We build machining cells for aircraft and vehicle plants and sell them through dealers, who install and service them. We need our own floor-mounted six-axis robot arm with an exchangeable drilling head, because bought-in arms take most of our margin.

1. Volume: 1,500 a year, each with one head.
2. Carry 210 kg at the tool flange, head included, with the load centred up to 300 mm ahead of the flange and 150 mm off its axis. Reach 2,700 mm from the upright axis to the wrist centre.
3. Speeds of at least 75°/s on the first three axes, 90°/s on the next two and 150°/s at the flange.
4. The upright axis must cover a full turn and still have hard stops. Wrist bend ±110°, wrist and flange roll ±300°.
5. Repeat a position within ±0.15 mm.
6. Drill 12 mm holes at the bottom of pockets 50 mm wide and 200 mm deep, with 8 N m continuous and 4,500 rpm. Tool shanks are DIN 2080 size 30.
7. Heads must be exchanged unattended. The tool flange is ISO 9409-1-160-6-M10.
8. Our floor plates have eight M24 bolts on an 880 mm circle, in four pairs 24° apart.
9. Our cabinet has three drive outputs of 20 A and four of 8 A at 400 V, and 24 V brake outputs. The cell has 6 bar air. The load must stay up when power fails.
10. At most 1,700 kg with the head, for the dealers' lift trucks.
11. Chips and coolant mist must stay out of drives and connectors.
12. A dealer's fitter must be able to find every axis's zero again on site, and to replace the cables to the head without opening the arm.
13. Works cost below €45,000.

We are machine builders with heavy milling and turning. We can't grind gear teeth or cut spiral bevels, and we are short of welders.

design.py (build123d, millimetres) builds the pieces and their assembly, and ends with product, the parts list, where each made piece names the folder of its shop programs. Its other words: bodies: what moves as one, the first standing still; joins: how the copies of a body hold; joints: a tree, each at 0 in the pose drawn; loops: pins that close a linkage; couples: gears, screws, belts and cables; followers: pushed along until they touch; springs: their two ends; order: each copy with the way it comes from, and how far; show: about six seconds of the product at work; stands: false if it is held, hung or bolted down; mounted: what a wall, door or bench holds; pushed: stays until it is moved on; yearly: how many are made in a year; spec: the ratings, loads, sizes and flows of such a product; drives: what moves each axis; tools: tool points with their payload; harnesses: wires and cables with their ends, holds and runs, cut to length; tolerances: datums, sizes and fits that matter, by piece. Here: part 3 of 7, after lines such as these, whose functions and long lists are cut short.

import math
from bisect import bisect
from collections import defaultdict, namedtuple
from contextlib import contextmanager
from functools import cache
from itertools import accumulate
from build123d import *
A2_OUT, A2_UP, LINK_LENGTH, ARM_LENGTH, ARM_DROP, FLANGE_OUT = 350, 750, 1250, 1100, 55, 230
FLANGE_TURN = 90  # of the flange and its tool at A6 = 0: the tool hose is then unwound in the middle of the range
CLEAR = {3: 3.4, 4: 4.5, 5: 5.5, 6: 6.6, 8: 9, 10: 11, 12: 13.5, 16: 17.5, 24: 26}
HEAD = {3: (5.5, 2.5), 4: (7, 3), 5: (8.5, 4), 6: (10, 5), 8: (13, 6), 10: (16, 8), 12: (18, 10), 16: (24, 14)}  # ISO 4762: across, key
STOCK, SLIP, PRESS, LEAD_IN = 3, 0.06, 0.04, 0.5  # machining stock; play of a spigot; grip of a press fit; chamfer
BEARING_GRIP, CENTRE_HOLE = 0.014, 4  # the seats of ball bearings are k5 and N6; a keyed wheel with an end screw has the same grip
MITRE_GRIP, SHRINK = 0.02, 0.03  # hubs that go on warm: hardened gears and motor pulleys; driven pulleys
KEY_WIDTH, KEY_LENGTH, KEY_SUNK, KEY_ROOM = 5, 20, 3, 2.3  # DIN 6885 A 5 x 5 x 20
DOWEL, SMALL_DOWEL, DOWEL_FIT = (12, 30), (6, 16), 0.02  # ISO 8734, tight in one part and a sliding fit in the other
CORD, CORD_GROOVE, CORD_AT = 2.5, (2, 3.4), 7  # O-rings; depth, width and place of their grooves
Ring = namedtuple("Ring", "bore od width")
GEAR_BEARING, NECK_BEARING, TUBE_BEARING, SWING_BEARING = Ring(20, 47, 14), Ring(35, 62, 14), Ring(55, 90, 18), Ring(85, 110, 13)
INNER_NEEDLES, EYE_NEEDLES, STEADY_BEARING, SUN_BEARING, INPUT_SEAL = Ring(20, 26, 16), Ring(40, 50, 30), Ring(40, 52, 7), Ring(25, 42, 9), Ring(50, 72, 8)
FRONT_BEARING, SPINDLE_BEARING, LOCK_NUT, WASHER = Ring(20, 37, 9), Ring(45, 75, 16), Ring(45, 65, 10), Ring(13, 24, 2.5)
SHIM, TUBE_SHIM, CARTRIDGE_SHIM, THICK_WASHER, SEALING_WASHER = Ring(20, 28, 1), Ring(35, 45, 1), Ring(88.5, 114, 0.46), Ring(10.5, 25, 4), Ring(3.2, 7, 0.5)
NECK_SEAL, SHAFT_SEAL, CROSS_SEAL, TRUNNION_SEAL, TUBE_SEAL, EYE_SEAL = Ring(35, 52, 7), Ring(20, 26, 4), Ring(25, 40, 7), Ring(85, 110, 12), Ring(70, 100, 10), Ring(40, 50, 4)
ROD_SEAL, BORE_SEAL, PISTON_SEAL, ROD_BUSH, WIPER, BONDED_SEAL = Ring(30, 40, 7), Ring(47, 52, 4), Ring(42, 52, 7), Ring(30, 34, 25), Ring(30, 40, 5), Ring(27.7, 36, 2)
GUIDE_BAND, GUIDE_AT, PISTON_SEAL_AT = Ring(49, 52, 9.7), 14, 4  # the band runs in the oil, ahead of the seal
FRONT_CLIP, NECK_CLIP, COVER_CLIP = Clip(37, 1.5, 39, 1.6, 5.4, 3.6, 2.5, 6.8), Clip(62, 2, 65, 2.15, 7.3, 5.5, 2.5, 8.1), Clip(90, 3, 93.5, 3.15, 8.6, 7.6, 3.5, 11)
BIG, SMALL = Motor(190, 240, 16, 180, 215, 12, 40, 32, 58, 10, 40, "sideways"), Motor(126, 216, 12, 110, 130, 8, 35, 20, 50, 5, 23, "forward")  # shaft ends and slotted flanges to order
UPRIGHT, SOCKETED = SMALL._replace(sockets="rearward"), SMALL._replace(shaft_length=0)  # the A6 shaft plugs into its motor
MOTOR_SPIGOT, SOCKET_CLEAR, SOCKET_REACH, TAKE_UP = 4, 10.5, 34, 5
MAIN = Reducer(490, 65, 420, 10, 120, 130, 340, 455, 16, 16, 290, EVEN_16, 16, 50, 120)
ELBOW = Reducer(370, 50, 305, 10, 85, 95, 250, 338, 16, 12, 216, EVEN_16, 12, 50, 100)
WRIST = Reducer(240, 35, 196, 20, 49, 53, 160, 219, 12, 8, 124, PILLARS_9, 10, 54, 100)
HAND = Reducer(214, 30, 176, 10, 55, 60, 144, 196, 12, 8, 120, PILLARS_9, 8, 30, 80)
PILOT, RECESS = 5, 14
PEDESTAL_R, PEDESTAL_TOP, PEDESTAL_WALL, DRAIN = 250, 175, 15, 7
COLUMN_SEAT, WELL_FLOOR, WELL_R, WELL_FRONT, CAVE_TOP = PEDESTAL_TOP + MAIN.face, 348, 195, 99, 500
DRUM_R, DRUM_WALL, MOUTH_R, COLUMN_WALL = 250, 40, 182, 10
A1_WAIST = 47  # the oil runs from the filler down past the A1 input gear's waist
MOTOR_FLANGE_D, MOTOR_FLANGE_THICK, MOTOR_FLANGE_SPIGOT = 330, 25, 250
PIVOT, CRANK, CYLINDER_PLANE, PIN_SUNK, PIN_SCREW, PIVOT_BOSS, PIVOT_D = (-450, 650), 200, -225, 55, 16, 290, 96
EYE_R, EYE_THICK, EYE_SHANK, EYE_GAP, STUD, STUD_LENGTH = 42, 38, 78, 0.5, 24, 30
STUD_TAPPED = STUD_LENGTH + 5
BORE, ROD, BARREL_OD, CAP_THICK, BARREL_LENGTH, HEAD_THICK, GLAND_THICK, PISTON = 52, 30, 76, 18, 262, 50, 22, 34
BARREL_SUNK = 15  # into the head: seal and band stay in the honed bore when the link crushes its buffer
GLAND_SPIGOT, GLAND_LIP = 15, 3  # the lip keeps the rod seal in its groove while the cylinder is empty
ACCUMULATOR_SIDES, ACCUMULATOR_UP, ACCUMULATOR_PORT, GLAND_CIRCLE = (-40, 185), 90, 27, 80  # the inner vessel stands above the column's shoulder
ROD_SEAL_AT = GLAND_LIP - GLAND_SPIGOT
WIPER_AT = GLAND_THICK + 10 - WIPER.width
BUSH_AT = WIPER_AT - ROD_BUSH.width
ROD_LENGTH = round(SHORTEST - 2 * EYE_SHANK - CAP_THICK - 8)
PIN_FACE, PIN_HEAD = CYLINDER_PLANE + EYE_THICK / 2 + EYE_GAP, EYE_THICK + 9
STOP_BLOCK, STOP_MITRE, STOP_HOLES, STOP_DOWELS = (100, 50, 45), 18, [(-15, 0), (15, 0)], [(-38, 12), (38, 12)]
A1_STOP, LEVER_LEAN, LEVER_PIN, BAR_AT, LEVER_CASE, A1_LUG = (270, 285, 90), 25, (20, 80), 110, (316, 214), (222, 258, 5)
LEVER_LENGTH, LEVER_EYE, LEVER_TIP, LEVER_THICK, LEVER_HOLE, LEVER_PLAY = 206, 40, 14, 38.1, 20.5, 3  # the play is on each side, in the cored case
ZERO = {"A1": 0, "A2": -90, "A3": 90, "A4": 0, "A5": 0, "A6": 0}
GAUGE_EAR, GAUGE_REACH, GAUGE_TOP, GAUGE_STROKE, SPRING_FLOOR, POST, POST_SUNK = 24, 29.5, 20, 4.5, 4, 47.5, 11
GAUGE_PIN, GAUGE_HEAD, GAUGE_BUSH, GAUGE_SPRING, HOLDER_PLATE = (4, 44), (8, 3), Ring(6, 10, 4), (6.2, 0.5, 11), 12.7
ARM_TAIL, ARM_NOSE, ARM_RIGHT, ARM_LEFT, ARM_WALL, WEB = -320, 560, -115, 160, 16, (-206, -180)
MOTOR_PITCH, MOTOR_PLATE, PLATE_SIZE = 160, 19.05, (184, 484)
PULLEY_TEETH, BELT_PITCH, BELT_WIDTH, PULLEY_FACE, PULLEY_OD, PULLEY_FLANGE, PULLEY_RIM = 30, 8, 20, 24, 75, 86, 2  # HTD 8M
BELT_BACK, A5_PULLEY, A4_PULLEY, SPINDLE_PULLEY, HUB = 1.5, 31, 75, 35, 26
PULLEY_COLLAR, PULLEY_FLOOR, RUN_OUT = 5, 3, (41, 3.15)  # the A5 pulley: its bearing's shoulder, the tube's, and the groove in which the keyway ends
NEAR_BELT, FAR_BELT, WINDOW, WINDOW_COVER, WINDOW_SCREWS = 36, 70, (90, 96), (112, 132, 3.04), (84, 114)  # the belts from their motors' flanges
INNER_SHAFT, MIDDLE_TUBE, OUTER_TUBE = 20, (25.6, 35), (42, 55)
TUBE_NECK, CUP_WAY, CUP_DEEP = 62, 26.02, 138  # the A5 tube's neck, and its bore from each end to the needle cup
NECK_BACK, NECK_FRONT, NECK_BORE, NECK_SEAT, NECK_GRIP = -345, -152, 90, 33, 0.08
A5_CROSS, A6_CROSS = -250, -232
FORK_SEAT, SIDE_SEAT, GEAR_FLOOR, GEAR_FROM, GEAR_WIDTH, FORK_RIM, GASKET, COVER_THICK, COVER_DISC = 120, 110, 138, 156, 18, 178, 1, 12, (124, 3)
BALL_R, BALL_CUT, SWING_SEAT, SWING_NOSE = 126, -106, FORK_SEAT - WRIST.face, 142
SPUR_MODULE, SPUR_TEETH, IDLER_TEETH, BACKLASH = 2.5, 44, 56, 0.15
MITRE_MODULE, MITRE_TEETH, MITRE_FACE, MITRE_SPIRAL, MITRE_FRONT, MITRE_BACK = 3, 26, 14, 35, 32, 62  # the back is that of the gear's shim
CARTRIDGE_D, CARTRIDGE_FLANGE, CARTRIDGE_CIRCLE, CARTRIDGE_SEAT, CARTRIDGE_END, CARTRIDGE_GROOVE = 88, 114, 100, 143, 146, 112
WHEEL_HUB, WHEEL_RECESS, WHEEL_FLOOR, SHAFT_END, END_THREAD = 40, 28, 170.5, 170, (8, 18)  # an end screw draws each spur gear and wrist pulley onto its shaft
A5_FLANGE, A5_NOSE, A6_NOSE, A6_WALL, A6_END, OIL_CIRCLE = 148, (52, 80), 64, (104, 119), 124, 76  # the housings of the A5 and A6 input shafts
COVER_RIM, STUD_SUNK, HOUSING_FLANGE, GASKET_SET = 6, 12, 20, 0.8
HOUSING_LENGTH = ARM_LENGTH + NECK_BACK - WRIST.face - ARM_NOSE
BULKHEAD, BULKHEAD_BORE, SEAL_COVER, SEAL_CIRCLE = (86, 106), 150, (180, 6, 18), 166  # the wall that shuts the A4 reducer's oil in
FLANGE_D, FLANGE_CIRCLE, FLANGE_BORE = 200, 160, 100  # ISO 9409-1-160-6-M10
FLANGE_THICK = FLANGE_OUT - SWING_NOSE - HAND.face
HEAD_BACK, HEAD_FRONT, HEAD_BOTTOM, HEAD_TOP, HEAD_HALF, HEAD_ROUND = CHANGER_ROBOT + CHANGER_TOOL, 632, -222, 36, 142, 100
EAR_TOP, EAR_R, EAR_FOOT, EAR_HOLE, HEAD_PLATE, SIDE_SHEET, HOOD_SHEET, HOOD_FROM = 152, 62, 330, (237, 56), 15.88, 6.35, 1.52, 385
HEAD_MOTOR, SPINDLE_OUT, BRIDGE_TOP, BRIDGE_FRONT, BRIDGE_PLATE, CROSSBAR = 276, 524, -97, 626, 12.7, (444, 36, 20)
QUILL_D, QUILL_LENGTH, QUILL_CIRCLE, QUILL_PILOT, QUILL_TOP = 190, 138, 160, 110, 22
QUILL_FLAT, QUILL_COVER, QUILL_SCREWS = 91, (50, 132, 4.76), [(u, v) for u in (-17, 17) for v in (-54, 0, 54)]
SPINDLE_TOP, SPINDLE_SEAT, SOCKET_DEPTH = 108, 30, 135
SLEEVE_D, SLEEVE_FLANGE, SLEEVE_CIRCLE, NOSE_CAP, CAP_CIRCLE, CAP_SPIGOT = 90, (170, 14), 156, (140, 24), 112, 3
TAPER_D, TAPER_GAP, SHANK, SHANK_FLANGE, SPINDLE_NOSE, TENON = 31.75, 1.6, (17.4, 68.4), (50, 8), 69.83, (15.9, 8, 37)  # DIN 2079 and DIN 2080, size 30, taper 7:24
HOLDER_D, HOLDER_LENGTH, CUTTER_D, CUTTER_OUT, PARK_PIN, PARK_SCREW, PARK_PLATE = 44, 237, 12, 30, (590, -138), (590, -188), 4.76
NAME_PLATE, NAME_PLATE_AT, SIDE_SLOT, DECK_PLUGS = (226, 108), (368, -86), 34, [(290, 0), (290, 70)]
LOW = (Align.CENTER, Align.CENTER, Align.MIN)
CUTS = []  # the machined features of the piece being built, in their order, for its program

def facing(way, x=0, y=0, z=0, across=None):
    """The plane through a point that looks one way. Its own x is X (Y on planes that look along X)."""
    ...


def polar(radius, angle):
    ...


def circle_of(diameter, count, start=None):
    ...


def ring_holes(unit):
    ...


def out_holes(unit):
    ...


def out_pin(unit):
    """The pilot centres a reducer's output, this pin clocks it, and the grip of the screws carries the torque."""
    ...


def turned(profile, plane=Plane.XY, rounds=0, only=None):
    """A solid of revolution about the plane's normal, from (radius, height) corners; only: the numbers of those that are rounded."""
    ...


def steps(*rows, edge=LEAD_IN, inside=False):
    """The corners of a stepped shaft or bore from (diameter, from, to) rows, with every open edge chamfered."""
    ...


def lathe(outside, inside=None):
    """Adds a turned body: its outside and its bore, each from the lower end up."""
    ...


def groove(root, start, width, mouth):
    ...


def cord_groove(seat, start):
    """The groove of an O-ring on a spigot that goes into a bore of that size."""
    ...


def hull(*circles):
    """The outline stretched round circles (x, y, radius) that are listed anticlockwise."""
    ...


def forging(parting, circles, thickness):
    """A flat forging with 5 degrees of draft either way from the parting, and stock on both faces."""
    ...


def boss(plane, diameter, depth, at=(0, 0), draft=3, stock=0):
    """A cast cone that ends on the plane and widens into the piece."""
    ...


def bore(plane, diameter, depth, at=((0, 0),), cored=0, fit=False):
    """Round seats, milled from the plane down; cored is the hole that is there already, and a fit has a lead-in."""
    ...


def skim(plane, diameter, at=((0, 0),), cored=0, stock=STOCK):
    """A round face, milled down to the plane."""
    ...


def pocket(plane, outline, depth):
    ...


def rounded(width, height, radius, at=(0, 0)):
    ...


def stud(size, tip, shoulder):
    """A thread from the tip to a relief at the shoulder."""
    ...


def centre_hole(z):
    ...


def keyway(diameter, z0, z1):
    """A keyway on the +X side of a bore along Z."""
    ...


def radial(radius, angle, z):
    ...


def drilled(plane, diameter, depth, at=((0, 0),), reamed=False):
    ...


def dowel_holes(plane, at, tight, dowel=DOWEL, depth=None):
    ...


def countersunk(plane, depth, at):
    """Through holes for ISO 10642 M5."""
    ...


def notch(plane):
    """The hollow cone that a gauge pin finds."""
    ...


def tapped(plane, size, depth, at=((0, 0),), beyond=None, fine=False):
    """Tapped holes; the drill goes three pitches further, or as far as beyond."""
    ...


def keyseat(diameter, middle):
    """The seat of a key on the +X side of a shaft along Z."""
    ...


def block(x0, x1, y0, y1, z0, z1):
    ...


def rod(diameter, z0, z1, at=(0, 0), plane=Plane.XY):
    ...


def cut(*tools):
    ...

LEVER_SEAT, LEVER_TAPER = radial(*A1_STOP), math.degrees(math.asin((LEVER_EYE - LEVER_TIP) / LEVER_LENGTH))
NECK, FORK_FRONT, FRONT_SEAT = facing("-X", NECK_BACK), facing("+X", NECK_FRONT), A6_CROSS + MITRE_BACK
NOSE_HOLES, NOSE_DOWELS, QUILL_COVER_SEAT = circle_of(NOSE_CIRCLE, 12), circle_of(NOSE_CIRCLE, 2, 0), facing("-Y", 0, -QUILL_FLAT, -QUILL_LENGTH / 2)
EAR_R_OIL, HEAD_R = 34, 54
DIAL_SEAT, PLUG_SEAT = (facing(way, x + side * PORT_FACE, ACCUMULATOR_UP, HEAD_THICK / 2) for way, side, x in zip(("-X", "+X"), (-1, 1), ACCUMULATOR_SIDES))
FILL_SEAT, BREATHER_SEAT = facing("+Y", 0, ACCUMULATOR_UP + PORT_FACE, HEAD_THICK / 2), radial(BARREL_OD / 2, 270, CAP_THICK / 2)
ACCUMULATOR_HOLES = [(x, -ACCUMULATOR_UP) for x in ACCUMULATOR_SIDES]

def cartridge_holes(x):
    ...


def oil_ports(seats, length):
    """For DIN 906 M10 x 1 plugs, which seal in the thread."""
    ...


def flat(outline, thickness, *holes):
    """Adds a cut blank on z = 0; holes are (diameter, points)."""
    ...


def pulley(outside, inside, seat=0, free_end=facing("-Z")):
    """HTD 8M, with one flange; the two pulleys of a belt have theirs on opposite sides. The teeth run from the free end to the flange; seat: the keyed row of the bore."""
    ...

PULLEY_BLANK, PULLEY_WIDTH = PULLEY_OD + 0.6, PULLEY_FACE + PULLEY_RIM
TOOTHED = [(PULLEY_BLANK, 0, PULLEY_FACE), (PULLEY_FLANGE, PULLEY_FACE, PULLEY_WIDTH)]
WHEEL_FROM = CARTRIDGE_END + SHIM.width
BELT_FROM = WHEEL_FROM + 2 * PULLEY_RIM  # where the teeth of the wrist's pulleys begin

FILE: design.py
@cache
def make_shaft_pulley():
    """Shrunk on the A5 tube under its teeth; its nose runs in the motor plate's bearing."""
    nose = -PULLEY_COLLAR - NECK_BEARING.width
    with BuildPart() as wheel:
        add(pulley([(NECK_BEARING.bore, nose, -PULLEY_COLLAR), (43, -PULLEY_COLLAR, 0), *TOOTHED, (60, PULLEY_WIDTH, A5_PULLEY)],
                   [(INNER_SHAFT + 6, nose, PULLEY_FLOOR), (MIDDLE_TUBE[1] - SHRINK, PULLEY_FLOOR, A5_PULLEY)], 1))
        groove(RUN_OUT[0], PULLEY_FLOOR, RUN_OUT[1], MIDDLE_TUBE[1] - SHRINK)
    return wheel.part


@cache
def make_tube_pulley():
    """Shrunk on the A4 tube under its teeth, up against the bearing."""
    seat = PULLEY_WIDTH + 14
    return pulley([*TOOTHED, (72, PULLEY_WIDTH, A4_PULLEY - 3), (66, A4_PULLEY - 3, A4_PULLEY)], [(OUTER_TUBE[1] - SHRINK, 0, seat), (OUTER_TUBE[1] + 6, seat, A4_PULLEY)])


@cache
def make_spindle_pulley():
    return pulley([*TOOTHED, (52, PULLEY_WIDTH, SPINDLE_PULLEY)], [(SPINDLE_SEAT - SHRINK, 0, SPINDLE_PULLEY)])


def wheel_bore(origin, end):
    """The keyed seat of a wheel in the fork, and the recess of its end screw."""
    floor = WHEEL_FLOOR - origin
    return [(GEAR_BEARING.bore - BEARING_GRIP, WHEEL_FROM - origin, floor), (WHEEL_RECESS, floor, end)]


@cache
def make_wrist_pulley():
    return pulley([(WHEEL_HUB, WHEEL_FROM - BELT_FROM, -PULLEY_RIM), (PULLEY_FLANGE, -PULLEY_RIM, 0), TOOTHED[0]], wheel_bore(BELT_FROM, PULLEY_FACE), free_end=facing("+Z", z=PULLEY_FACE))


@cache
def make_centre_pulley():
    return pulley([(WHEEL_HUB, WHEEL_FROM - BELT_FROM, 0), *TOOTHED], wheel_bore(BELT_FROM, PULLEY_WIDTH))


# Where each long shaft begins and ends along the arm. All three are located in the wrist, and float at the tail.
TAIL_MOTORS = ARM_TAIL - MOTOR_PLATE
A5_PULLEY_AT, A4_PULLEY_AT = (TAIL_MOTORS + belt_out - PULLEY_FACE / 2 for belt_out in (NEAR_BELT, FAR_BELT))
STEADY_AT, STEADY_GAP = -WRIST.back - 6 - STEADY_BEARING.width, 0.5  # the A4 tube's end, from the seat of its reducer; the steady stands clear of it
A4_SPAN = (A4_PULLEY_AT, ARM_NOSE + HOUSING_LENGTH + STEADY_AT)
A5_SPAN = (A5_PULLEY_AT + PULLEY_FLOOR, ARM_LENGTH + A5_CROSS - MITRE_FRONT)
A6_TIP = FRONT_BEARING.width
A6_SPAN = (TAIL_MOTORS + MOTOR_SPIGOT - HUB, ARM_LENGTH + FRONT_SEAT + A6_TIP)
A4_LONG, A5_LONG, A6_LONG = (end - start for start, end in (A4_SPAN, A5_SPAN, A6_SPAN))
# The needle cups are pressed into ground N6 seats, each up to its shoulder. On them the A6 shaft would whirl at 5,100 rpm; it runs at 3,600 at most.
CUP_SEAT, CUPS_AT = INNER_NEEDLES.od - 0.02, (CUP_DEEP, A5_LONG - CUP_DEEP - INNER_NEEDLES.width)
A5_BORES = [(CUP_WAY, 0, CUP_DEEP), (CUP_WAY, A5_LONG - CUP_DEEP, A5_LONG), *((CUP_SEAT, at, at + INNER_NEEDLES.width) for at in CUPS_AT)]


def long_shaft(length, outside, inside=0, bores=(), tip=0):
    with BuildPart() as shaft:
        add(turned(steps((outside, 0, length)) + [(inside / 2, length), (inside / 2, 0)]))
        for seat in bores:
            cut(rod(*seat))
        for middle in (HUB / 2, length - tip - HUB / 2):
            keyseat(outside, middle)
    return shaft.part


@cache
def make_a4_tube():
    return long_shaft(A4_LONG, OUTER_TUBE[1], OUTER_TUBE[0])


@cache
def make_a5_tube():
    return long_shaft(A5_LONG, MIDDLE_TUBE[1], MIDDLE_TUBE[0], A5_BORES)


@cache
def make_steady_sleeve():
    """It carries the steady's inner ring along the A5 tube, and is bonded on there."""
    with BuildPart() as bush:
        lathe(steps((STEADY_BEARING.bore, 0, STEADY_BEARING.width)), steps((MIDDLE_TUBE[1] + SLIP, 0, STEADY_BEARING.width), inside=True))
    return bush.part


@cache
def make_a6_shaft():
    with BuildPart() as shaft:
        add(long_shaft(A6_LONG, INNER_SHAFT, tip=A6_TIP))
        tapped(Plane.XY.offset(A6_LONG), *END_THREAD)
    return shaft.part


# The wrist's gears run at motor speed, 15 to 20 m/s, in oil: they are bought with ground flanks, and the mitre gears have spiral teeth.
def gap_flank(module, teeth, radius):
    """The point of an involute gap's flank at that radius; the gap lies about +X."""
    pitch, involute = module * teeth / 2, lambda a: math.tan(a) - a
    angle = math.acos(min(pitch * math.cos(math.radians(20)) / radius, 1))
    return polar(radius, math.degrees(math.pi / (2 * teeth) + BACKLASH / (2 * pitch) + involute(angle) - involute(math.radians(20))))


def gap_outline(flank):
    """The closed outline of a gap from three points of one flank, root first."""
    other = [(u, -v) for u, v in flank]
    return Wire([Edge.make_three_point_arc(*flank), Edge.make_line(flank[2], other[2]), Edge.make_three_point_arc(*other[::-1]), Edge.make_line(other[0], flank[0])])


def spur_teeth(teeth):
    pitch = SPUR_MODULE * teeth / 2
    gap = Face(gap_outline([gap_flank(SPUR_MODULE, teeth, pitch + k * SPUR_MODULE) for k in (-1.25, 0, 1.1)]))
    cut(*(Rot(0, 0, 360 * (k + 0.5) / teeth) * Solid.extrude(gap, (0, 0, GEAR_WIDTH)) for k in range(teeth)))


@cache
def make_spur_gear():
    seat, recess = wheel_bore(GEAR_FROM, GEAR_WIDTH)
    with BuildPart() as gear:
        lathe(steps((WHEEL_HUB, WHEEL_FROM - GEAR_FROM, 0), (SPUR_MODULE * (SPUR_TEETH + 2), 0, GEAR_WIDTH)), steps(seat, recess, inside=True))
        keyway(*seat)
        spur_teeth(SPUR_TEETH)
    return gear.part


@cache
def make_idler_gear():
    lip = (GEAR_WIDTH - GEAR_BEARING.width) / 2
    with BuildPart() as gear:
        lathe(steps((SPUR_MODULE * (IDLER_TEETH + 2), 0, GEAR_WIDTH)), steps((GEAR_BEARING.od - 6, 0, lip), (GEAR_BEARING.od - BEARING_GRIP, lip, GEAR_WIDTH), inside=True))
        spur_teeth(IDLER_TEETH)
    return gear.part


MITRE_R = MITRE_MODULE * MITRE_TEETH / 2
MITRE_CONE = MITRE_R * math.sqrt(2)
MITRE_TOE = 1 - MITRE_FACE / MITRE_CONE
MITRE_LEAD = round(math.pi * MITRE_CONE * (1 + MITRE_TOE) / math.tan(math.radians(MITRE_SPIRAL)))  # a spiral gear screws itself into mesh
MITRE_HEEL = Plane((MITRE_R, 0, MITRE_R), (1, 0, -1), (1, 0, 1))  # touches the back cone at the pitch point
MITRE_FLANK = [(u - MITRE_CONE, v) for u, v in (gap_flank(MITRE_MODULE, MITRE_TEETH * math.sqrt(2), MITRE_CONE + k * MITRE_MODULE) for k in (-1.2, 0, 1.15))]


def mitre_gear(shim, hub, hand):
    """A spiral bevel gear of 45 degrees with its apex at the origin; hand: 1 right, -1 left. The shim behind it sets its mounting distance."""
    rim = lambda out, part=1: (part * (MITRE_R + out / math.sqrt(2)), part * (MITRE_R - out / math.sqrt(2)))
    twist = lambda part: Rot(0, 0, hand * math.degrees(math.sqrt(2) * math.tan(math.radians(MITRE_SPIRAL)) * math.log(part)))
    toe, back, seat = rim(MITRE_MODULE, MITRE_TOE), rim(-10), (shim.bore - MITRE_GRIP, MITRE_FRONT, MITRE_BACK - shim.width)
    with BuildPart() as gear:
        lathe([toe, rim(MITRE_MODULE), back, (hub / 2, back[1]), (hub / 2, MITRE_BACK - 7), (shim.bore / 2 + 5, seat[2])],
              [toe, (toe[0] + toe[1] - MITRE_FRONT, MITRE_FRONT), *steps(seat, inside=True)])
        keyway(*seat)
        gap = Solid.make_loft([twist(part) * (MITRE_HEEL.offset((part - 1) * MITRE_CONE) * gap_outline([(u * part, v * part) for u, v in MITRE_FLANK])) for part in (0.7, 0.82, 0.93, 1.05)])
        cut(*(Rot(0, 0, 360 * k / MITRE_TEETH) * gap for k in range(MITRE_TEETH)))
    return gear.part


@cache
def make_mitre_gear():
    return mitre_gear(SHIM, 36, 1)


@cache
def make_left_mitre_gear():
    return mitre_gear(SHIM, 36, -1)


@cache
def make_hollow_mitre_gear():
    return mitre_gear(TUBE_SHIM, 50, -1)


BEARING_SPAN = (MITRE_BACK + GEAR_BEARING.width, CARTRIDGE_END - GEAR_BEARING.width)
CROSS_SEAL_AT = BEARING_SPAN[1] - CROSS_SEAL.width - 3


@cache
def make_cartridge():
    seat, flange = GEAR_BEARING.od - BEARING_GRIP, GEAR_FLOOR + CARTRIDGE_SHIM.width
    with BuildPart() as cartridge:
        lathe(steps((SWING_BEARING.bore, MITRE_BACK, 2 - BALL_CUT), (CARTRIDGE_D - SLIP, 2 - BALL_CUT, flange), (CARTRIDGE_FLANGE, flange, CARTRIDGE_SEAT), (84, CARTRIDGE_SEAT, CARTRIDGE_END)),
              steps((seat, MITRE_BACK, BEARING_SPAN[0]), (36, BEARING_SPAN[0], CROSS_SEAL_AT), (CROSS_SEAL.od, CROSS_SEAL_AT, BEARING_SPAN[1]), (seat, BEARING_SPAN[1], CARTRIDGE_END), inside=True))
        cord_groove(CARTRIDGE_D, CARTRIDGE_GROOVE)
        drilled(facing("+Z", z=CARTRIDGE_SEAT), CLEAR[6], 6, cartridge_holes(0))
    return cartridge.part


CROSS_KEYS = (MITRE_FRONT + 15, (WHEEL_FROM + SHAFT_END) / 2)
# The bearing seats of the two input shafts: diameter, from, to
A5_SEATS = [(SUN_BEARING.od - BEARING_GRIP, A5_NOSE[1], A5_NOSE[1] + SUN_BEARING.width), (GEAR_BEARING.od - BEARING_GRIP, BEARING_SPAN[1], CARTRIDGE_END)]
A6_SEATS = [(GEAR_BEARING.od - BEARING_GRIP, MITRE_BACK, BEARING_SPAN[0]), (SUN_BEARING.od - BEARING_GRIP, A6_END - SUN_BEARING.width, A6_END)]


def two_seats(near, far):
    return steps(near, (38, near[2], far[1]), far, inside=True)


@cache
def make_a5_cartridge():
    """Carries the A5 input shaft inside the reducer's carrier; its flange spreads the load of the carrier's screws over the aluminium."""
    (nose, tip), pilot = A5_NOSE, FORK_SEAT + PILOT + 1
    with BuildPart() as cartridge:
        lathe(steps((nose, tip, pilot), (WRIST.pilot - SLIP, pilot, GEAR_FLOOR), (A5_FLANGE, GEAR_FLOOR, CARTRIDGE_SEAT), (84, CARTRIDGE_SEAT, CARTRIDGE_END)), two_seats(*A5_SEATS))
        drilled(facing("+Z", z=CARTRIDGE_SEAT), CLEAR[10], 6, out_holes(WRIST))
    return cartridge.part


@cache
def make_a6_cartridge():
    """Carries the A6 input shaft in the swing body; oil passes through it to the reducer."""
    top, flange = facing("+Z", z=A6_END), A6_WALL[1] + CARTRIDGE_SHIM.width
    with BuildPart() as cartridge:
        lathe(steps((A6_NOSE, MITRE_BACK, A6_WALL[0]), (CARTRIDGE_D - SLIP, A6_WALL[0], flange), (CARTRIDGE_FLANGE, flange, A6_END)), two_seats(*A6_SEATS))
        drilled(top, CLEAR[6], 6, cartridge_holes(0))
        drilled(top, CLEAR[6], A6_END - A6_WALL[0] + 0.5, circle_of(OIL_CIRCLE - 2, 4, 0))
    return cartridge.part


@cache
def make_cross_shaft():
    with BuildPart() as shaft:
        lathe(steps((GEAR_BEARING.bore, MITRE_FRONT, BEARING_SPAN[0]), (CROSS_SEAL.bore, *BEARING_SPAN), (GEAR_BEARING.bore, BEARING_SPAN[1], SHAFT_END)))
        for middle in CROSS_KEYS:
            keyseat(GEAR_BEARING.bore, middle)
        tapped(facing("+Z", z=SHAFT_END), *END_THREAD)
    return shaft.part


IDLER_SEAT = GEAR_FROM - GEAR_FLOOR + (GEAR_WIDTH - GEAR_BEARING.width) / 2


@cache
def make_idler_stud():
    with BuildPart() as pin:
        lathe(steps((GEAR_BEARING.bore, -STUD_SUNK, 0), (28, 0, IDLER_SEAT), (GEAR_BEARING.bore, IDLER_SEAT, FORK_RIM - GEAR_FLOOR)))  # the cover keeps it in
    return pin.part


NECK_RING = NECK_SEAT - PILOT

NECK_RING_SEAT = (NECK_BEARING.od - BEARING_GRIP, NECK_RING - NECK_BEARING.width, NECK_RING + 7)
COVER_CLIP_AT = A4_SPAN[1] - HUB - ARM_NOSE - BULKHEAD[0]
COVER_SEAT = (TUBE_BEARING.od - BEARING_GRIP, COVER_CLIP_AT - TUBE_BEARING.width, SEAL_COVER[2] - TUBE_SEAL.width)


@cache
def make_neck_ring():
    with BuildPart() as ring:
        lathe(steps((WRIST.pilot + NECK_GRIP, 0, NECK_RING), (78, NECK_RING, NECK_RING_SEAT[2])), steps((NECK_SEAL.od, 0, NECK_RING_SEAT[1]), NECK_RING_SEAT, inside=True))
        cord_groove(WRIST.pilot, CORD_AT)
        groove(NECK_CLIP.groove, NECK_RING, NECK_CLIP.slot, NECK_CLIP.bore)
    return ring.part


@cache
def make_seal_cover():
    """Holds the seal of the A4 input shaft, and the bearing that locates it."""
    across, flange, length = SEAL_COVER
    _, shoulder, floor = COVER_SEAT
    with BuildPart() as cover:
        lathe(steps((110, shoulder - 5, -flange), (across, -flange, 0), (BULKHEAD_BORE - SLIP, 0, length)),
              steps((TUBE_BEARING.od - 8, shoulder - 5, shoulder), COVER_SEAT, (TUBE_SEAL.od, floor, length), inside=True))
        cord_groove(BULKHEAD_BORE, CORD_AT)
        groove(COVER_CLIP.groove, COVER_CLIP_AT, COVER_CLIP.slot, COVER_CLIP.bore)
        drilled(facing("-Z", z=-flange), CLEAR[6], flange + 0.5, circle_of(SEAL_CIRCLE, 6))
    return cover.part


@cache
def make_tool_flange():  # ISO 9409-1-160-6-M10
    top = facing("+Z", z=FLANGE_THICK)
    with BuildPart() as flange:
        lathe(steps((FLANGE_D, 0, FLANGE_THICK), edge=1), steps((HAND.pilot, 0, FLANGE_THICK - 8), (FLANGE_BORE, FLANGE_THICK - 8, FLANGE_THICK), inside=True))
        drilled(top, CLEAR[8], FLANGE_THICK + 0.5, out_holes(HAND))
        bore(top, 14.5, 9, out_holes(HAND))
        tapped(top, 10, 17, circle_of(FLANGE_CIRCLE, 6))
        drilled(top, 10, 12, [(FLANGE_CIRCLE / 2, 0)], reamed=True)
        dowel_holes(facing("-Z"), out_pin(HAND), True)
        notch(radial(FLANGE_D / 2, 180 - FLANGE_TURN - ZERO["A6"], FLANGE_THICK / 2))
    return flange.part


GAUGE_UP = GAUGE_TOP - GAUGE_BUSH.width - GAUGE_HEAD[1]  # the underside of the pin's head, at rest


@cache
def make_gauge_cartridge():
    top, stop = facing("+Z", z=GAUGE_TOP), GAUGE_UP - GAUGE_STROKE
    with BuildPart() as cartridge:
        lathe(steps((10, -11, 0), (22, 0, 8), (18, 8, GAUGE_TOP)))
        stud(10, -11, 0)
        bore(top, GAUGE_BUSH.od - PRESS, GAUGE_TOP - stop, fit=True)
        bore(facing("+Z", z=stop), 6.6, stop - SPRING_FLOOR)
        drilled(facing("+Z", z=SPRING_FLOOR), GAUGE_PIN[0] + SLIP / 2, SPRING_FLOOR + 13, reamed=True)
        for side in (-1, 1):  # spanner flats
            pocket(facing("+Z", z=8), hull(*rounded(60, 22, 10, (0, side * 20.5))), 6)
    return cartridge.part


@cache
def make_gauge_spring():
    return sleeve(GAUGE_SPRING[0] - 2 * GAUGE_SPRING[1], GAUGE_SPRING[0], 0, GAUGE_UP - SPRING_FLOOR)


@cache
def make_notch_post():
    with BuildPart() as post:
        lathe(steps((10 + PRESS - DOWEL_FIT, -POST_SUNK, 0), (14, 0, POST)))
        notch(facing("+Z", z=POST))
    return post.part


BUFFER_SEATS = [Plane((side * STOP_BLOCK[0] / 2, 0, STOP_BLOCK[2] / 2), (0, 0, 1), (*polar(1, side * (90 - STOP_MITRE) - 90), 0)) for side in (1, -1)]
BAR_SEATS = [Plane(Rot(0, 0, -side * LEVER_TAPER) * facing(way, BAR_AT, side * LEVER_EYE, LEVER_THICK / 2).location) for way, side in (("+Y", 1), ("-Y", -1))]


@cache
def make_stop_block():
    length, width, height = STOP_BLOCK
    with BuildPart() as stop:
        Box(2 * length, width, height, align=LOW)
        for seat in BUFFER_SEATS:
            split(bisect_by=seat, keep=Keep.BOTTOM)
            tapped(seat, 10, 15)
        drilled(facing("+Z", z=height), CLEAR[16], height + 0.5, STOP_HOLES)
        bore(facing("+Z", z=height), 26, 17, STOP_HOLES)
        dowel_holes(facing("-Z", across="-X"), STOP_DOWELS, False)
    return stop.part


@cache
def make_stop_lever():
    """The column's lug throws it over from one flank of its case to the other, so that A1 stops beyond a full turn.
    It meets the round tip 18 above its own underside, and still overlaps it by 14 with the buffer crushed flat."""
    with BuildPart() as lever:
        flat(hull((0, 0, LEVER_EYE), (LEVER_LENGTH, 0, LEVER_TIP)), LEVER_THICK)
        drilled(facing("+Z", z=LEVER_THICK), LEVER_HOLE, LEVER_THICK + 0.5)
        for seat in BAR_SEATS:
            tapped(seat, 8, 12)
    return lever.part


# ================================================================ counterbalance
def eye_raw():
    return forging(facing("+X"), [(0, 0, EYE_R), (18, EYE_SHANK - 4.5, 8), (-18, EYE_SHANK - 4.5, 8)], EYE_THICK)


@cache
def make_eye():
    side = facing("+X", EYE_THICK / 2)
    with BuildPart() as eye:
        add(eye_raw())
        skim(side, 130, [(0, 18)])
        skim(facing("-X", -EYE_THICK / 2), 130, [(0, -18)])
        skim(facing("+Z", z=EYE_SHANK), 70, stock=3.5)
        bore(side, EYE_NEEDLES.od - BEARING_GRIP, EYE_THICK + 0.5, fit=True)
        tapped(facing("+Z", z=EYE_SHANK), STUD, STUD_TAPPED)
    return eye.part


@cache
def make_pivot_pin():
    with BuildPart() as pin:
        lathe(steps((EYE_NEEDLES.bore, -PIN_SUNK, EYE_THICK + 2 * EYE_GAP), (58, EYE_THICK + 2 * EYE_GAP, PIN_HEAD), edge=1))
        tapped(facing("+Z", z=PIN_HEAD), 6, 8, beyond=PIN_HEAD - EYE_THICK / 2 + 2)  # grease goes from the nipple to the unloaded side of the needles
        drilled(radial(EYE_NEEDLES.bore / 2, 0, EYE_GAP + EYE_THICK / 2), 3, EYE_NEEDLES.bore / 2)
    return pin.part


@cache
def make_cylinder_cap():
    with BuildPart() as cap:
        lathe(steps((STUD, -STUD_LENGTH, 0), (BARREL_OD, 0, CAP_THICK), (BORE - 0.2, CAP_THICK, CAP_THICK + 5)))
        stud(STUD, -STUD_LENGTH, 0)
        drilled(facing("+Z", z=CAP_THICK + 5), 5, CAP_THICK / 2 + 5, [(0, -20)])
        oil_ports([BREATHER_SEAT], 20)
    return cap.part


@cache
def make_barrel():
    with BuildPart() as barrel:
        lathe(steps((BARREL_OD, 0, BARREL_LENGTH + BARREL_SUNK)), [(BORE / 2, 0), (BORE / 2, BARREL_LENGTH + BARREL_SUNK)])
    return barrel.part


HEAD_OUTLINE = [(0, 0, HEAD_R), *((x, ACCUMULATOR_UP, EAR_R_OIL) for x in ACCUMULATOR_SIDES[::-1])]


def cylinder_head_raw():
    return forging(facing("+Z", z=HEAD_THICK / 2), HEAD_OUTLINE, HEAD_THICK)


@cache
def make_cylinder_head():
    top, under = facing("+Z", z=HEAD_THICK), facing("-Z")
    with BuildPart() as head:
        add(cylinder_head_raw())
        for plane, outline in ((top, HEAD_OUTLINE), (under, [(x, -y, r) for x, y, r in HEAD_OUTLINE[::-1]])):
            pocket(plane.offset(STOCK + 0.5), hull(*outline), STOCK + 0.5)
        bore(top, BORE, HEAD_THICK + 0.5, fit=True)
        tapped(top, 8, 15, circle_of(GLAND_CIRCLE, 6, 0))
        bore(under, BARREL_OD + 0.2, BARREL_SUNK, cored=BORE)
        tapped(under, ACCUMULATOR_PORT, 19, ACCUMULATOR_HOLES, HEAD_THICK / 2 + 2, fine=True)
        across = (PLUG_SEAT.origin - DIAL_SEAT.origin).length / 2 + 1
        # the oil ways meet in a T: across to both accumulators, and down to the bore between the gland's screws
        for seat, length in ((DIAL_SEAT, across), (PLUG_SEAT, across), (FILL_SEAT, FILL_SEAT.origin.Y - BORE / 2 + 2)):
            skim(seat, 30, stock=4)
            tapped(seat, 16, 14.5, beyond=length, fine=True)
    return head.part


@cache
def make_gland():
    with BuildPart() as gland:
        lathe(steps((BORE - SLIP, -GLAND_SPIGOT, 0), (100, 0, GLAND_THICK), (56, GLAND_THICK, GLAND_THICK + 10)),
              steps((ROD + 0.2, -GLAND_SPIGOT, BUSH_AT), (ROD_BUSH.od - PRESS, BUSH_AT, WIPER_AT), (WIPER.od, WIPER_AT, GLAND_THICK + 10), inside=True))
        groove(ROD_SEAL.od, ROD_SEAL_AT, ROD_SEAL.width, ROD + 0.2)
        groove(BORE_SEAL.bore, -6, BORE_SEAL.width, BORE)
        drilled(facing("+Z", z=GLAND_THICK), CLEAR[8], GLAND_THICK + 0.5, circle_of(GLAND_CIRCLE, 6, 0))
    return gland.part


@cache
def make_piston_rod():
    with BuildPart() as piston:
        lathe(steps((BORE - 0.2, 0, PISTON), (ROD, PISTON, ROD_LENGTH), (STUD, ROD_LENGTH, ROD_LENGTH + STUD_LENGTH)))
        groove(PISTON_SEAL.bore, PISTON_SEAL_AT, PISTON_SEAL.width, BORE)
        groove(GUIDE_BAND.bore, GUIDE_AT, GUIDE_BAND.width, BORE)
        stud(STUD, ROD_LENGTH + STUD_LENGTH, ROD_LENGTH)
        centre_hole(ROD_LENGTH + STUD_LENGTH)
    return piston.part


# ================================================================ spindle head
DECK = HEAD_BOTTOM + HEAD_PLATE
BAR_MIDDLE = HEAD_TOP - HOOD_SHEET - CROSSBAR[2] / 2
DECK_SCREWS, BACK_SCREWS, BRIDGE_SCREWS, HOOD_SCREWS, BAR_SCREWS = (190, 400, 600), (-170, -20), (290, 450), (-110, 110), (-9, 9)
DECK_DOWELS, BACK_DOWELS, FOOT_SCREWS, SHELF_SCREWS, EAR_SCREWS, EAR_FOOT_SCREWS = (215, 575), (-145, -45), (-100, 0, 100), (-90, 90), (20, 90), (210, 320)
DECK_MIDDLE, BACK_MIDDLE, BRIDGE_MIDDLE, EAR_MIDDLE, BACK_FRONT = HEAD_BOTTOM + HEAD_PLATE / 2, HEAD_BACK + HEAD_PLATE / 2, BRIDGE_TOP - BRIDGE_PLATE / 2, HEAD_HALF - HEAD_PLATE / 2, HEAD_BACK + HEAD_PLATE
SIDE_HOLES, SIDE_PINS = ([*((x, DECK_MIDDLE) for x in deck), *((BACK_MIDDLE, z) for z in back)] for deck, back in ((DECK_SCREWS, BACK_SCREWS), (DECK_DOWELS, BACK_DOWELS)))
SIDE_SUNK, SIDE_SLOTS = [(x, BRIDGE_MIDDLE) for x in BRIDGE_SCREWS], [(CROSSBAR[0] + u, BAR_MIDDLE) for u in BAR_SCREWS]
NAME_SCREWS = [(x, z) for x, z, _ in rounded(*NAME_PLATE, 8, NAME_PLATE_AT)]
BACK_HOLES = [*((BRIDGE_MIDDLE, y) for y in SHELF_SCREWS), *((z, side * EAR_MIDDLE) for z in EAR_SCREWS for side in (-1, 1))]
FOOT_HOLES, EAR_FEET, CHANGER_DOWELS = [(BACK_MIDDLE, y) for y in FOOT_SCREWS], [(x, side * EAR_MIDDLE) for x in EAR_FOOT_SCREWS for side in (-1, 1)], circle_of(FLANGE_CIRCLE, 2)
HEAD_SUNK = 6.5  # counterbores for M6


def head_plate(x0, x1, screws, dowels, outline=None, thick=HEAD_PLATE, screw=6):
    """Adds a plate that spans the head's sides, with tapped and reamed holes in both of its milled edges; outline: an opening in it."""
    blank = hull(*rounded(x1 - x0, 2 * HEAD_HALF, 2, ((x0 + x1) / 2, 0)))
    flat(blank - outline if outline else blank, thick)
    for way, y in (("+Y", HEAD_HALF), ("-Y", -HEAD_HALF)):
        edge = facing(way, 0, y, thick / 2)
        tapped(edge, screw, 16, [(x, 0) for x in screws])
        if dowels:
            dowel_holes(edge, [(x, 0) for x in dowels], True, SMALL_DOWEL, SMALL_DOWEL[1] - SIDE_SHEET + 1.5)


@cache
def make_head_deck():
    top, seat = facing("+Z", z=HEAD_PLATE), facing("+Z", SPINDLE_OUT, 0, HEAD_PLATE)
    with BuildPart() as deck:
        head_plate(HEAD_BACK, HEAD_FRONT - HOOD_SHEET, DECK_SCREWS, DECK_DOWELS, Pos(SPINDLE_OUT) * Face(Wire.make_circle(QUILL_PILOT / 2 - 2)))
        bore(seat, QUILL_PILOT, HEAD_PLATE + 0.5, cored=QUILL_PILOT - 4, fit=True)
        drilled(seat, CLEAR[8], HEAD_PLATE + 0.5, circle_of(QUILL_CIRCLE, 4))
        drilled(top, CLEAR[8], HEAD_PLATE + 0.5, FOOT_HOLES)
        tapped(top, 6, HEAD_PLATE + 2, DECK_PLUGS)
        tapped(facing("+X", HEAD_FRONT - HOOD_SHEET, 0, HEAD_PLATE / 2), 6, 12, [(y, 0) for y in HOOD_SCREWS])
    return deck.part


@cache
def make_head_back():
    top = facing("+Z", z=HEAD_PLATE)
    with BuildPart() as back:
        head_plate(DECK, EAR_TOP - 36, BACK_SCREWS, BACK_DOWELS)
        drilled(top, CLEAR[10], HEAD_PLATE + 0.5, circle_of(FLANGE_CIRCLE, 4))
        dowel_holes(top, CHANGER_DOWELS, True, depth=HEAD_PLATE + 2)
        drilled(top, CLEAR[6], HEAD_PLATE + 0.5, BACK_HOLES)
        bore(facing("-Z"), 11, HEAD_SUNK, BACK_HOLES)
        tapped(facing("-X", DECK, 0, HEAD_PLATE / 2), 8, 22, [(y, 0) for y in FOOT_SCREWS])
    return back.part


@cache
def make_head_bridge():
    top, slot = facing("+Z", z=BRIDGE_PLATE), hull(*((HEAD_MOTOR + shift, 0, SMALL.spigot / 2 + 0.5) for shift in (-TAKE_UP / 2, TAKE_UP / 2)))  # the motor shifts to tension the belt
    with BuildPart() as bridge:
        head_plate(BACK_FRONT, BRIDGE_FRONT, BRIDGE_SCREWS, (), slot, BRIDGE_PLATE, 5)
        tapped(facing("+Z", HEAD_MOTOR, 0, BRIDGE_PLATE), 8, BRIDGE_PLATE + 3, circle_of(SMALL.circle, 4))
        drilled(top, CLEAR[6], BRIDGE_PLATE + 0.5, EAR_FEET)
        drilled(top, 24, BRIDGE_PLATE + 0.5, [(SPINDLE_OUT, 0)])  # over the draw bolt
        tapped(facing("-X", BACK_FRONT, 0, BRIDGE_PLATE / 2), 6, 13, [(y, 0) for y in SHELF_SCREWS])
    return bridge.part


@cache
def make_head_ear():
    """A knee between back and bridge."""
    with BuildSketch() as outline:
        add(hull((HEAD_BACK + EAR_R, EAR_TOP - EAR_R, EAR_R), (HEAD_BACK + 20, BRIDGE_TOP - 20, 20), (EAR_FOOT, BRIDGE_TOP - 20, 20), (EAR_FOOT, 0, 20)))
        with Locations((BACK_FRONT, BRIDGE_TOP)):
            Rectangle(400, 400, align=Align.MIN, mode=Mode.INTERSECT)
    with BuildPart() as knee:
        flat(outline.face(), HEAD_PLATE, (18, [EAR_HOLE]))
        tapped(facing("-X", BACK_FRONT, 0, HEAD_PLATE / 2), 6, 13, [(z, 0) for z in EAR_SCREWS])
        tapped(facing("-Y", 0, BRIDGE_TOP, HEAD_PLATE / 2), 6, 14, [(x, 0) for x in EAR_FOOT_SCREWS])
    return knee.part


@cache
def make_crossbar():
    with BuildPart() as bar:
        Box(CROSSBAR[1], 2 * HEAD_HALF, CROSSBAR[2])
        tapped(facing("+Z", z=CROSSBAR[2] / 2), 6, 12, [(0, y) for y in HOOD_SCREWS])
        for way, y in (("+Y", HEAD_HALF), ("-Y", -HEAD_HALF)):
            tapped(facing(way, y=y), 6, 16, [(u, 0) for u in BAR_SCREWS])
    return bar.part


@cache
def make_head_side():
    """Countersunk on both faces, so that it serves left and right."""
    top = facing("+Z", z=SIDE_SHEET)
    with BuildSketch() as outline:
        with Locations((HEAD_BACK, HEAD_BOTTOM)):
            Rectangle(HEAD_FRONT - HEAD_BACK, HEAD_TOP - HEAD_BOTTOM, align=Align.MIN)
        fillet(outline.vertices().group_by(Axis.X)[-1].sort_by(Axis.Y)[-1], HEAD_ROUND)
        add([hull((x, z, CLEAR[6] / 2), (x, z - SIDE_SLOT, CLEAR[6] / 2)) for x, z in SIDE_SLOTS], mode=Mode.SUBTRACT)
    with BuildPart() as side:
        flat(outline.face(), SIDE_SHEET, (CLEAR[10], [PARK_PIN]))
        drilled(top, CLEAR[6], SIDE_SHEET + 0.5, SIDE_HOLES)
        dowel_holes(top, SIDE_PINS, False, SMALL_DOWEL)
        tapped(top, 4, SIDE_SHEET + 2, NAME_SCREWS)
        tapped(top, 6, SIDE_SHEET + 2, [PARK_SCREW])
        countersunk(top, SIDE_SHEET + 0.5, SIDE_SUNK)
        countersunk(facing("-Z"), SIDE_SHEET + 0.5, [(x, -z) for x, z in SIDE_SUNK])
    return side.part


@cache
def make_name_plate():
    with BuildPart() as label:
        flat(hull(*rounded(*NAME_PLATE, 4)), HOOD_SHEET, (CLEAR[4], [(x - NAME_PLATE_AT[0], z - NAME_PLATE_AT[1]) for x, z in NAME_SCREWS]))
    return label.part


@cache
def make_park_plate():
    with BuildPart() as pad:
        flat(hull((*PARK_PIN, 28), (*PARK_SCREW, 16)), PARK_PLATE, (CLEAR[10], [PARK_PIN]), (CLEAR[6], [PARK_SCREW]))
    return pad.part


@cache
def make_hood():
    with BuildPart() as hood:
        with BuildSketch(Plane.XZ):
            for less, mode in ((0, Mode.ADD), (HOOD_SHEET, Mode.SUBTRACT)):
                with Locations((HEAD_FRONT - less, HEAD_TOP - less)):
                    RectangleRounded(900, 900, HEAD_ROUND - less, align=Align.MAX, mode=mode)
            with Locations((HOOD_FROM, HEAD_BOTTOM)):
                Rectangle(400, 400, align=Align.MIN, mode=Mode.INTERSECT)
        extrude(amount=HEAD_HALF - 0.5, both=True)
        for y in HOOD_SCREWS:
            cut(rod(7, -5, 5, plane=facing("+Z", CROSSBAR[0], y, HEAD_TOP)), rod(7, -5, 5, plane=facing("+X", HEAD_FRONT, y, DECK_MIDDLE)))
    return hood.part


@cache
def make_park_pin():
    with BuildPart() as pin:
        lathe(steps((52, 0, 8), (30, 8, 46), edge=2))
        tapped(facing("-Z"), 10, 17)
    return pin.part


SLEEVE_END = -QUILL_LENGTH - SLEEVE_FLANGE[1]
QUILL_END, PAIR_AT = SLEEVE_END - NOSE_CAP[1], SLEEVE_END + CAP_SPIGOT
NUT_AT, REAR_AT = PAIR_AT + 2 * SPINDLE_BEARING.width, QUILL_TOP - NECK_BEARING.width
GAUGE_LINE, TAPER_RUN = QUILL_END - 1, (TAPER_D - SHANK[0]) * 24 / 7
PULLEY_TOP = BRIDGE_TOP - NEAR_BELT + PULLEY_FACE / 2 - HEAD_BOTTOM
PULLEY_SEAT, SPINDLE_KEY = (SPINDLE_SEAT, PULLEY_TOP - SPINDLE_PULLEY, SPINDLE_TOP), PULLEY_TOP - SPINDLE_PULLEY / 2


@cache
def make_quill():
    with BuildPart() as quill:
        lathe(steps((QUILL_D, -QUILL_LENGTH, 0), (QUILL_PILOT - SLIP, 0, 10), edge=1.5), steps((SLEEVE_D, -QUILL_LENGTH, 10), inside=True))
        tapped(facing("+Z"), 8, 19, circle_of(QUILL_CIRCLE, 4))
        tapped(facing("-Z", z=-QUILL_LENGTH), 6, 13, circle_of(SLEEVE_CIRCLE, 6))
        pocket(QUILL_COVER_SEAT.offset(QUILL_D / 2 - QUILL_FLAT), hull(*rounded(QUILL_COVER[0] + 30, QUILL_LENGTH + 24, 10)), QUILL_D / 2 - QUILL_FLAT)
        tapped(QUILL_COVER_SEAT, 6, 10, QUILL_SCREWS)
    return quill.part


@cache
def make_quill_cover():
    with BuildPart() as cover:
        flat(hull(*rounded(*QUILL_COVER[:2], 3)), QUILL_COVER[2], (CLEAR[6], QUILL_SCREWS))
    return cover.part


@cache
def make_spindle_sleeve():
    """Steel seats: a preloaded pair of angular-contact bearings at the nose, and a floating bearing at the pulley."""
    under, neck = facing("-Z", z=SLEEVE_END), NUT_AT + LOCK_NUT.width + 4
    with BuildPart() as liner:
        lathe(steps((SLEEVE_FLANGE[0], SLEEVE_END, -QUILL_LENGTH), (SLEEVE_D - SLIP / 2, -QUILL_LENGTH, QUILL_TOP), edge=1),
              steps((SPINDLE_BEARING.od, SLEEVE_END, NUT_AT), (LOCK_NUT.od + 3, NUT_AT, neck), (56, neck, REAR_AT - 1), (NECK_BEARING.od + BEARING_GRIP, REAR_AT - 1, QUILL_TOP), inside=True))
        drilled(under, CLEAR[6], SLEEVE_FLANGE[1] + 0.5, circle_of(SLEEVE_CIRCLE, 6))
        tapped(under, 6, SLEEVE_FLANGE[1] + 2, circle_of(CAP_CIRCLE, 6, 0))
    return liner.part


@cache
def make_nose_cap():
    """Clamps the outer rings, and closes round the spindle's nose with a narrow gap."""
    under = facing("-Z", z=QUILL_END)
    with BuildPart() as cap:
        lathe(steps((NOSE_CAP[0], QUILL_END, SLEEVE_END - 0.1), (SPINDLE_BEARING.od - SLIP, SLEEVE_END - 0.1, PAIR_AT), edge=0.3), steps((SPINDLE_NOSE + 0.4, QUILL_END, PAIR_AT), edge=0.3, inside=True))
        drilled(under, CLEAR[6], NOSE_CAP[1] + 0.5, circle_of(CAP_CIRCLE, 6, 0))
    return cap.part


@cache
def make_spindle():  # nose to DIN 2079 size 30, with the tenons cut from the solid
    (width, height, mouth), thread_end = TENON, NUT_AT + LOCK_NUT.width + 2
    nose, hole, major = GAUGE_LINE - height, SHANK[0] + 0.1, LOCK_NUT.bore - 0.05
    socket = [(mouth / 2, nose), (mouth / 2, GAUGE_LINE), (TAPER_D / 2, GAUGE_LINE), (hole / 2, GAUGE_LINE + (TAPER_D - hole) * 24 / 7)]
    front = steps((SPINDLE_NOSE, nose, PAIR_AT - 1), (54, PAIR_AT - 1, PAIR_AT), (SPINDLE_BEARING.bore, PAIR_AT, NUT_AT - 2))
    rear = steps((major, NUT_AT - 1, thread_end), (42, thread_end, REAR_AT), (NECK_BEARING.bore, REAR_AT, QUILL_TOP), (NECK_BEARING.bore - 0.5, QUILL_TOP, PULLEY_SEAT[1]), PULLEY_SEAT)
    with BuildPart() as spindle:
        lathe([*front[:-1], *rear[1:]])
        stud(LOCK_NUT.bore, thread_end, NUT_AT - 3)
        CUTS.append(("socket", Plane.XY, socket, SOCKET_DEPTH))
        cut(turned([(0, nose), *socket, (hole / 2, nose + SOCKET_DEPTH), (0, nose + SOCKET_DEPTH)]))
        drilled(facing("+Z", z=SPINDLE_TOP), hole, SPINDLE_TOP - nose - SOCKET_DEPTH + 1)
        for side in (-1, 1):
            pocket(facing("-Z", z=nose), hull(*rounded(110, 40, 10, (0, side * (width / 2 + 20)))), height)
        keyseat(SPINDLE_SEAT, SPINDLE_KEY)
    return spindle.part


@cache
def make_tool_holder():  # shank to DIN 2080 size 30
    (across, thick), neck, slot = SHANK_FLANGE, TAPER_D / 2, TENON[0] / 2 + 0.1
    under = -TAPER_GAP - thick
    with BuildPart() as holder:
        lathe([(11, -HOLDER_LENGTH), (HOLDER_D / 2, 36 - HOLDER_LENGTH), (HOLDER_D / 2, under), *steps((across, under, -TAPER_GAP)), (neck, -TAPER_GAP), (neck, 0),
               (SHANK[0] / 2, TAPER_RUN), *steps((SHANK[0], TAPER_RUN, SHANK[1]))[2:]])
        tapped(facing("+Z", z=SHANK[1]), 12, 24)
        for way, side in (("+X", 1), ("-X", -1)):
            pocket(facing(way, side * across / 2, across="+Z"), hull((8, 0, slot), (under, 0, slot)), across / 2 - 16.2)
        drilled(facing("-Z", z=-HOLDER_LENGTH), CUTTER_D - 0.02, 36, reamed=True)  # shrink fit
    return holder.part


# ================================================================ bought units
def sleeve(inside, outside, z0, z1):
    return turned([(inside / 2, z0), (outside / 2, z0), (outside / 2, z1), (inside / 2, z1)])


def hexagon(across, z0, z1):
    return Solid.extrude(Face(Wire.make_polygon([(*polar(across / math.sqrt(3), 60 * k), z0) for k in range(6)])), (0, 0, z1 - z0))


def motor_sockets(m):
    """The mouths of the power and the resolver socket."""
    x = (m.square + m.plug) / 2 + SOCKET_CLEAR
    if m.sockets == "sideways":
        return [facing("-Y", x, -SOCKET_REACH, back - m.length) for back in (88, 35)]
    toward, back = ("+Z", 30 + SOCKET_REACH) if m.sockets == "forward" else ("-Z", 70 - SOCKET_REACH)
    return [facing(toward, x, side * 20, back - m.length) for side in ((1, -1) if toward == "-Z" else (-1, 1))]


def motor_room(m):
    return round(0.66 * m.square)

def motor_housing(m):
    with BuildPart() as housing:
        for z0, z1, less in ((0, m.flange, 0), (m.flange, m.length - 100, 8), (m.length - 100, m.length - 56, 2), (m.length - 56, m.length - 12, 6)):
            with BuildSketch(Plane.XY.offset(-z1)) as outline:
                Rectangle(m.square - less, m.square - less)
                chamfer(outline.vertices(), round(m.square / (7 if less else 14)))
                if less:  # the flange screws are reached along the corners
                    with PolarLocations(m.circle / 2 + 15, 4, 45):
                        SlotCenterToCenter(30, 2 * m.screw + 2, mode=Mode.SUBTRACT)
            extrude(amount=z1 - z0)
        add([boss(facing("-Z", z=-m.length), motor_room(m), 13, draft=20), rod(m.spigot - SLIP, -1, MOTOR_SPIGOT)])
        add([boss(facing("-Z", z=-m.length - 3), m.shaft, 4, draft=20), *(rod(m.screw, 8 - m.length, 13 - m.length, at) for at in circle_of(0.84 * m.square, 4, 0))])  # end cap and the lid's screws
        for mouth, size in zip(motor_sockets(m), (m.plug, SMALL.plug)):
            (x, y, z), half = mouth.offset(-SOCKET_REACH).origin, size / 2 + 3.5
            add([rod(size + 3, -SOCKET_REACH, 0, plane=mouth), block(m.square / 2 - 6, x + half, y - half, y + half, z - half, z + half)])
        cut(rod(motor_room(m), 14 - m.length, -m.flange - 4), rod(m.shaft + 8 + SLIP, 6 - m.length, -m.flange - 4), rod(m.journal + SLIP, -m.flange - 4, MOTOR_SPIGOT))
        with BuildSketch():
            with Locations(*circle_of(m.circle, 4)):
                Circle(CLEAR[m.screw] / 2) if m is BIG else SlotCenterToCenter(TAKE_UP, CLEAR[m.screw], rotation=90)
        extrude(amount=-m.flange, mode=Mode.SUBTRACT)
    return housing.part


def motor_stator(m):
    return sleeve(round(0.6 * motor_room(m)), motor_room(m), 82 - m.length, -m.flange - 10)


def motor_brake(m):
    return sleeve(m.shaft + 9, motor_room(m), 44 - m.length, 76 - m.length)


def motor_resolver(m):
    return sleeve(m.shaft + 9, m.shaft + 40, 14 - m.length, 38 - m.length)


def motor_rotor(m):
    shoulder = -m.flange - 4 - SLIP  # it stands on the motor's front bearing
    rows = [(m.shaft + 8, 6 + SLIP - m.length, 86 - m.length), (round(0.6 * motor_room(m)) - 2, 86 - m.length, -m.flange - 14), (m.journal + 8, -m.flange - 14, shoulder), (m.journal, shoulder, MOTOR_SPIGOT)]
    with BuildPart() as rotor:
        if m is SOCKETED:  # the A6 shaft slides in it as the arm warms
            lathe(steps(*rows))
            bore(facing("+Z", z=MOTOR_SPIGOT), m.shaft + SLIP / 2, HUB + 2, fit=True)
            keyway(m.shaft, MOTOR_SPIGOT - HUB - 2, MOTOR_SPIGOT)
        else:
            lathe(steps(*rows, (m.shaft, MOTOR_SPIGOT, m.shaft_length)))
            add(block(0, m.shaft / 2 + 2, -m.key / 2, m.key / 2, 12, m.shaft_length - 3))
    return rotor.part


def level(u, percent):
    """A height inside a reducer, as a part of its pin ring's length."""
    return round((u.nose + u.back) * percent / 100) - u.back


def crank_places(u):
    return circle_of(0.6 * u.out, 3, 0)


def crank_diameter(u):
    return round(0.08 * u.out)


def bearing_seat(u):
    return round((u.out + u.body) / 2)


def pillars(u, more):
    with BuildPart() as posts:
        with BuildSketch(Plane.XY.offset(level(u, 30))):
            for k in range(3):
                SlotArc(CenterArc((0, 0), u.out_circle / 2, 43 + 120 * k, 34, mode=Mode.PRIVATE), u.out_screw + 5 + more)
        extrude(amount=level(u, 70) - level(u, 30))
    return posts.part


def ring_screw_seat(u):
    return u.band - u.ring_screw - 1


def pin_ring(u):
    with BuildPart() as ring:
        lathe(steps((u.body - SLIP, -u.back, 0), (u.od, 0, u.band), (u.body, u.band, u.nose), edge=1),
              steps((bearing_seat(u), -u.back, level(u, 32)), (u.out - 4, level(u, 32), level(u, 69)), (bearing_seat(u), level(u, 69), u.nose), inside=True))
        groove(u.body - 5, -7, 4, u.body)
        cut(*(rod(CLEAR[u.ring_screw], 0, u.band, at) for at in ring_holes(u)))
        cut(*(rod(HEAD[u.ring_screw][0] + (2 if u.ring_screw > 8 else 10), ring_screw_seat(u), u.band, at) for at in ring_holes(u)))
    return ring.part


def carrier(u, through=False):
    with BuildPart() as spool:
        add([rod(u.out, level(u, 16), level(u, 31)), rod(u.out, level(u, 70), u.face), rod(u.pilot - SLIP, u.face, u.face + PILOT), pillars(u, 0)])
        cut(rod(u.shaft + 0.1, -u.back, u.face + PILOT), *(rod(crank_diameter(u), -u.back, level(u, 84), at) for at in crank_places(u)))
        cut(*(rod(CLEAR[u.out_screw], -u.back, u.face, at) if through else rod(u.out_screw, u.face - 2 * u.out_screw - 2, u.face, at) for at in out_holes(u)))
        if u in (WRIST, HAND):
            dowel_holes(facing("+Z", z=u.face), out_pin(u), False)
        if through:
            cut(rod(INPUT_SEAL.od, u.face + PILOT - INPUT_SEAL.width - 1, u.face + PILOT))
    return spool.part


def cycloid_disc(u):  # the lobes are not drawn
    with BuildPart() as disc:
        add(sleeve(u.shaft + 4, u.out - 5, level(u, 33), level(u, 50) - 0.5))
        cut(pillars(u, 3), *(rod(crank_diameter(u) + 8, -u.back, u.face, at) for at in crank_places(u)))
    return disc.part


def crank(u):
    with BuildPart() as shaft:
        lathe(steps((0.6 * u.out - u.shaft - 1, level(u, 3), level(u, 14)), (crank_diameter(u), level(u, 14), level(u, 33)),
                    (crank_diameter(u) + 8, level(u, 33), level(u, 68)), (crank_diameter(u), level(u, 68), level(u, 84))))
    return shaft.part


def main_bearing(u):
    return sleeve(u.out + SLIP, bearing_seat(u), 0, level(u, 32) - level(u, 16))


def output_seal(u):
    return lip_seal(Ring(u.out, bearing_seat(u), level(u, 98) - level(u, 88)), level(u, 98), -1)


def spigot_seal(u):
    """An O-ring of 3 mm cord, which the seat squeezes by a sixth."""
    with BuildPart() as ring:
        with Locations((0, 0, -5)):
            Torus(u.body / 2 - 1, 1.5)
    return ring.part


def input_cover(u):
    """Its holes let the wrist's oil in."""
    with BuildPart() as cover:
        add(sleeve(u.shaft + 2, bearing_seat(u), -u.back, level(u, 3) - 0.5))
        cut(*(rod(12, -u.back, 0, at) for at in circle_of(OIL_CIRCLE, 6)))
    return cover.part


def input_gear(length, waisted=False):
    """From the motor's flange: a keyed socket, and the sun gear at the far end; its teeth and its draw screw are not drawn"""
    start, socket, sun = MOTOR_SPIGOT + 1, BIG.shaft_length, length - level(MAIN, 14) + level(MAIN, 3)
    rows = [(MAIN.shaft, start, socket), (A1_WAIST, socket, sun), (MAIN.shaft, sun, length)] if waisted else [(MAIN.shaft, start, length)]
    with BuildPart() as gear:
        lathe(steps(*rows))
        cut(rod(BIG.shaft - BEARING_GRIP, 0, BIG.shaft_length + 2), block(0, BIG.shaft / 2 + KEY_ROOM, -BIG.key / 2, BIG.key / 2, 0, BIG.shaft_length))
    return gear.part


@cache
def make_a1_input_gear():
    return input_gear(WELL_FLOOR + MOTOR_FLANGE_THICK - PEDESTAL_TOP - level(MAIN, 3), waisted=True)


@cache
def make_a2_input_gear():
    return input_gear(DRUM_WALL + level(MAIN, 31))


@cache
def make_a3_input_gear():
    return input_gear(ARM_LEFT - ARM_RIGHT + level(ELBOW, 31))
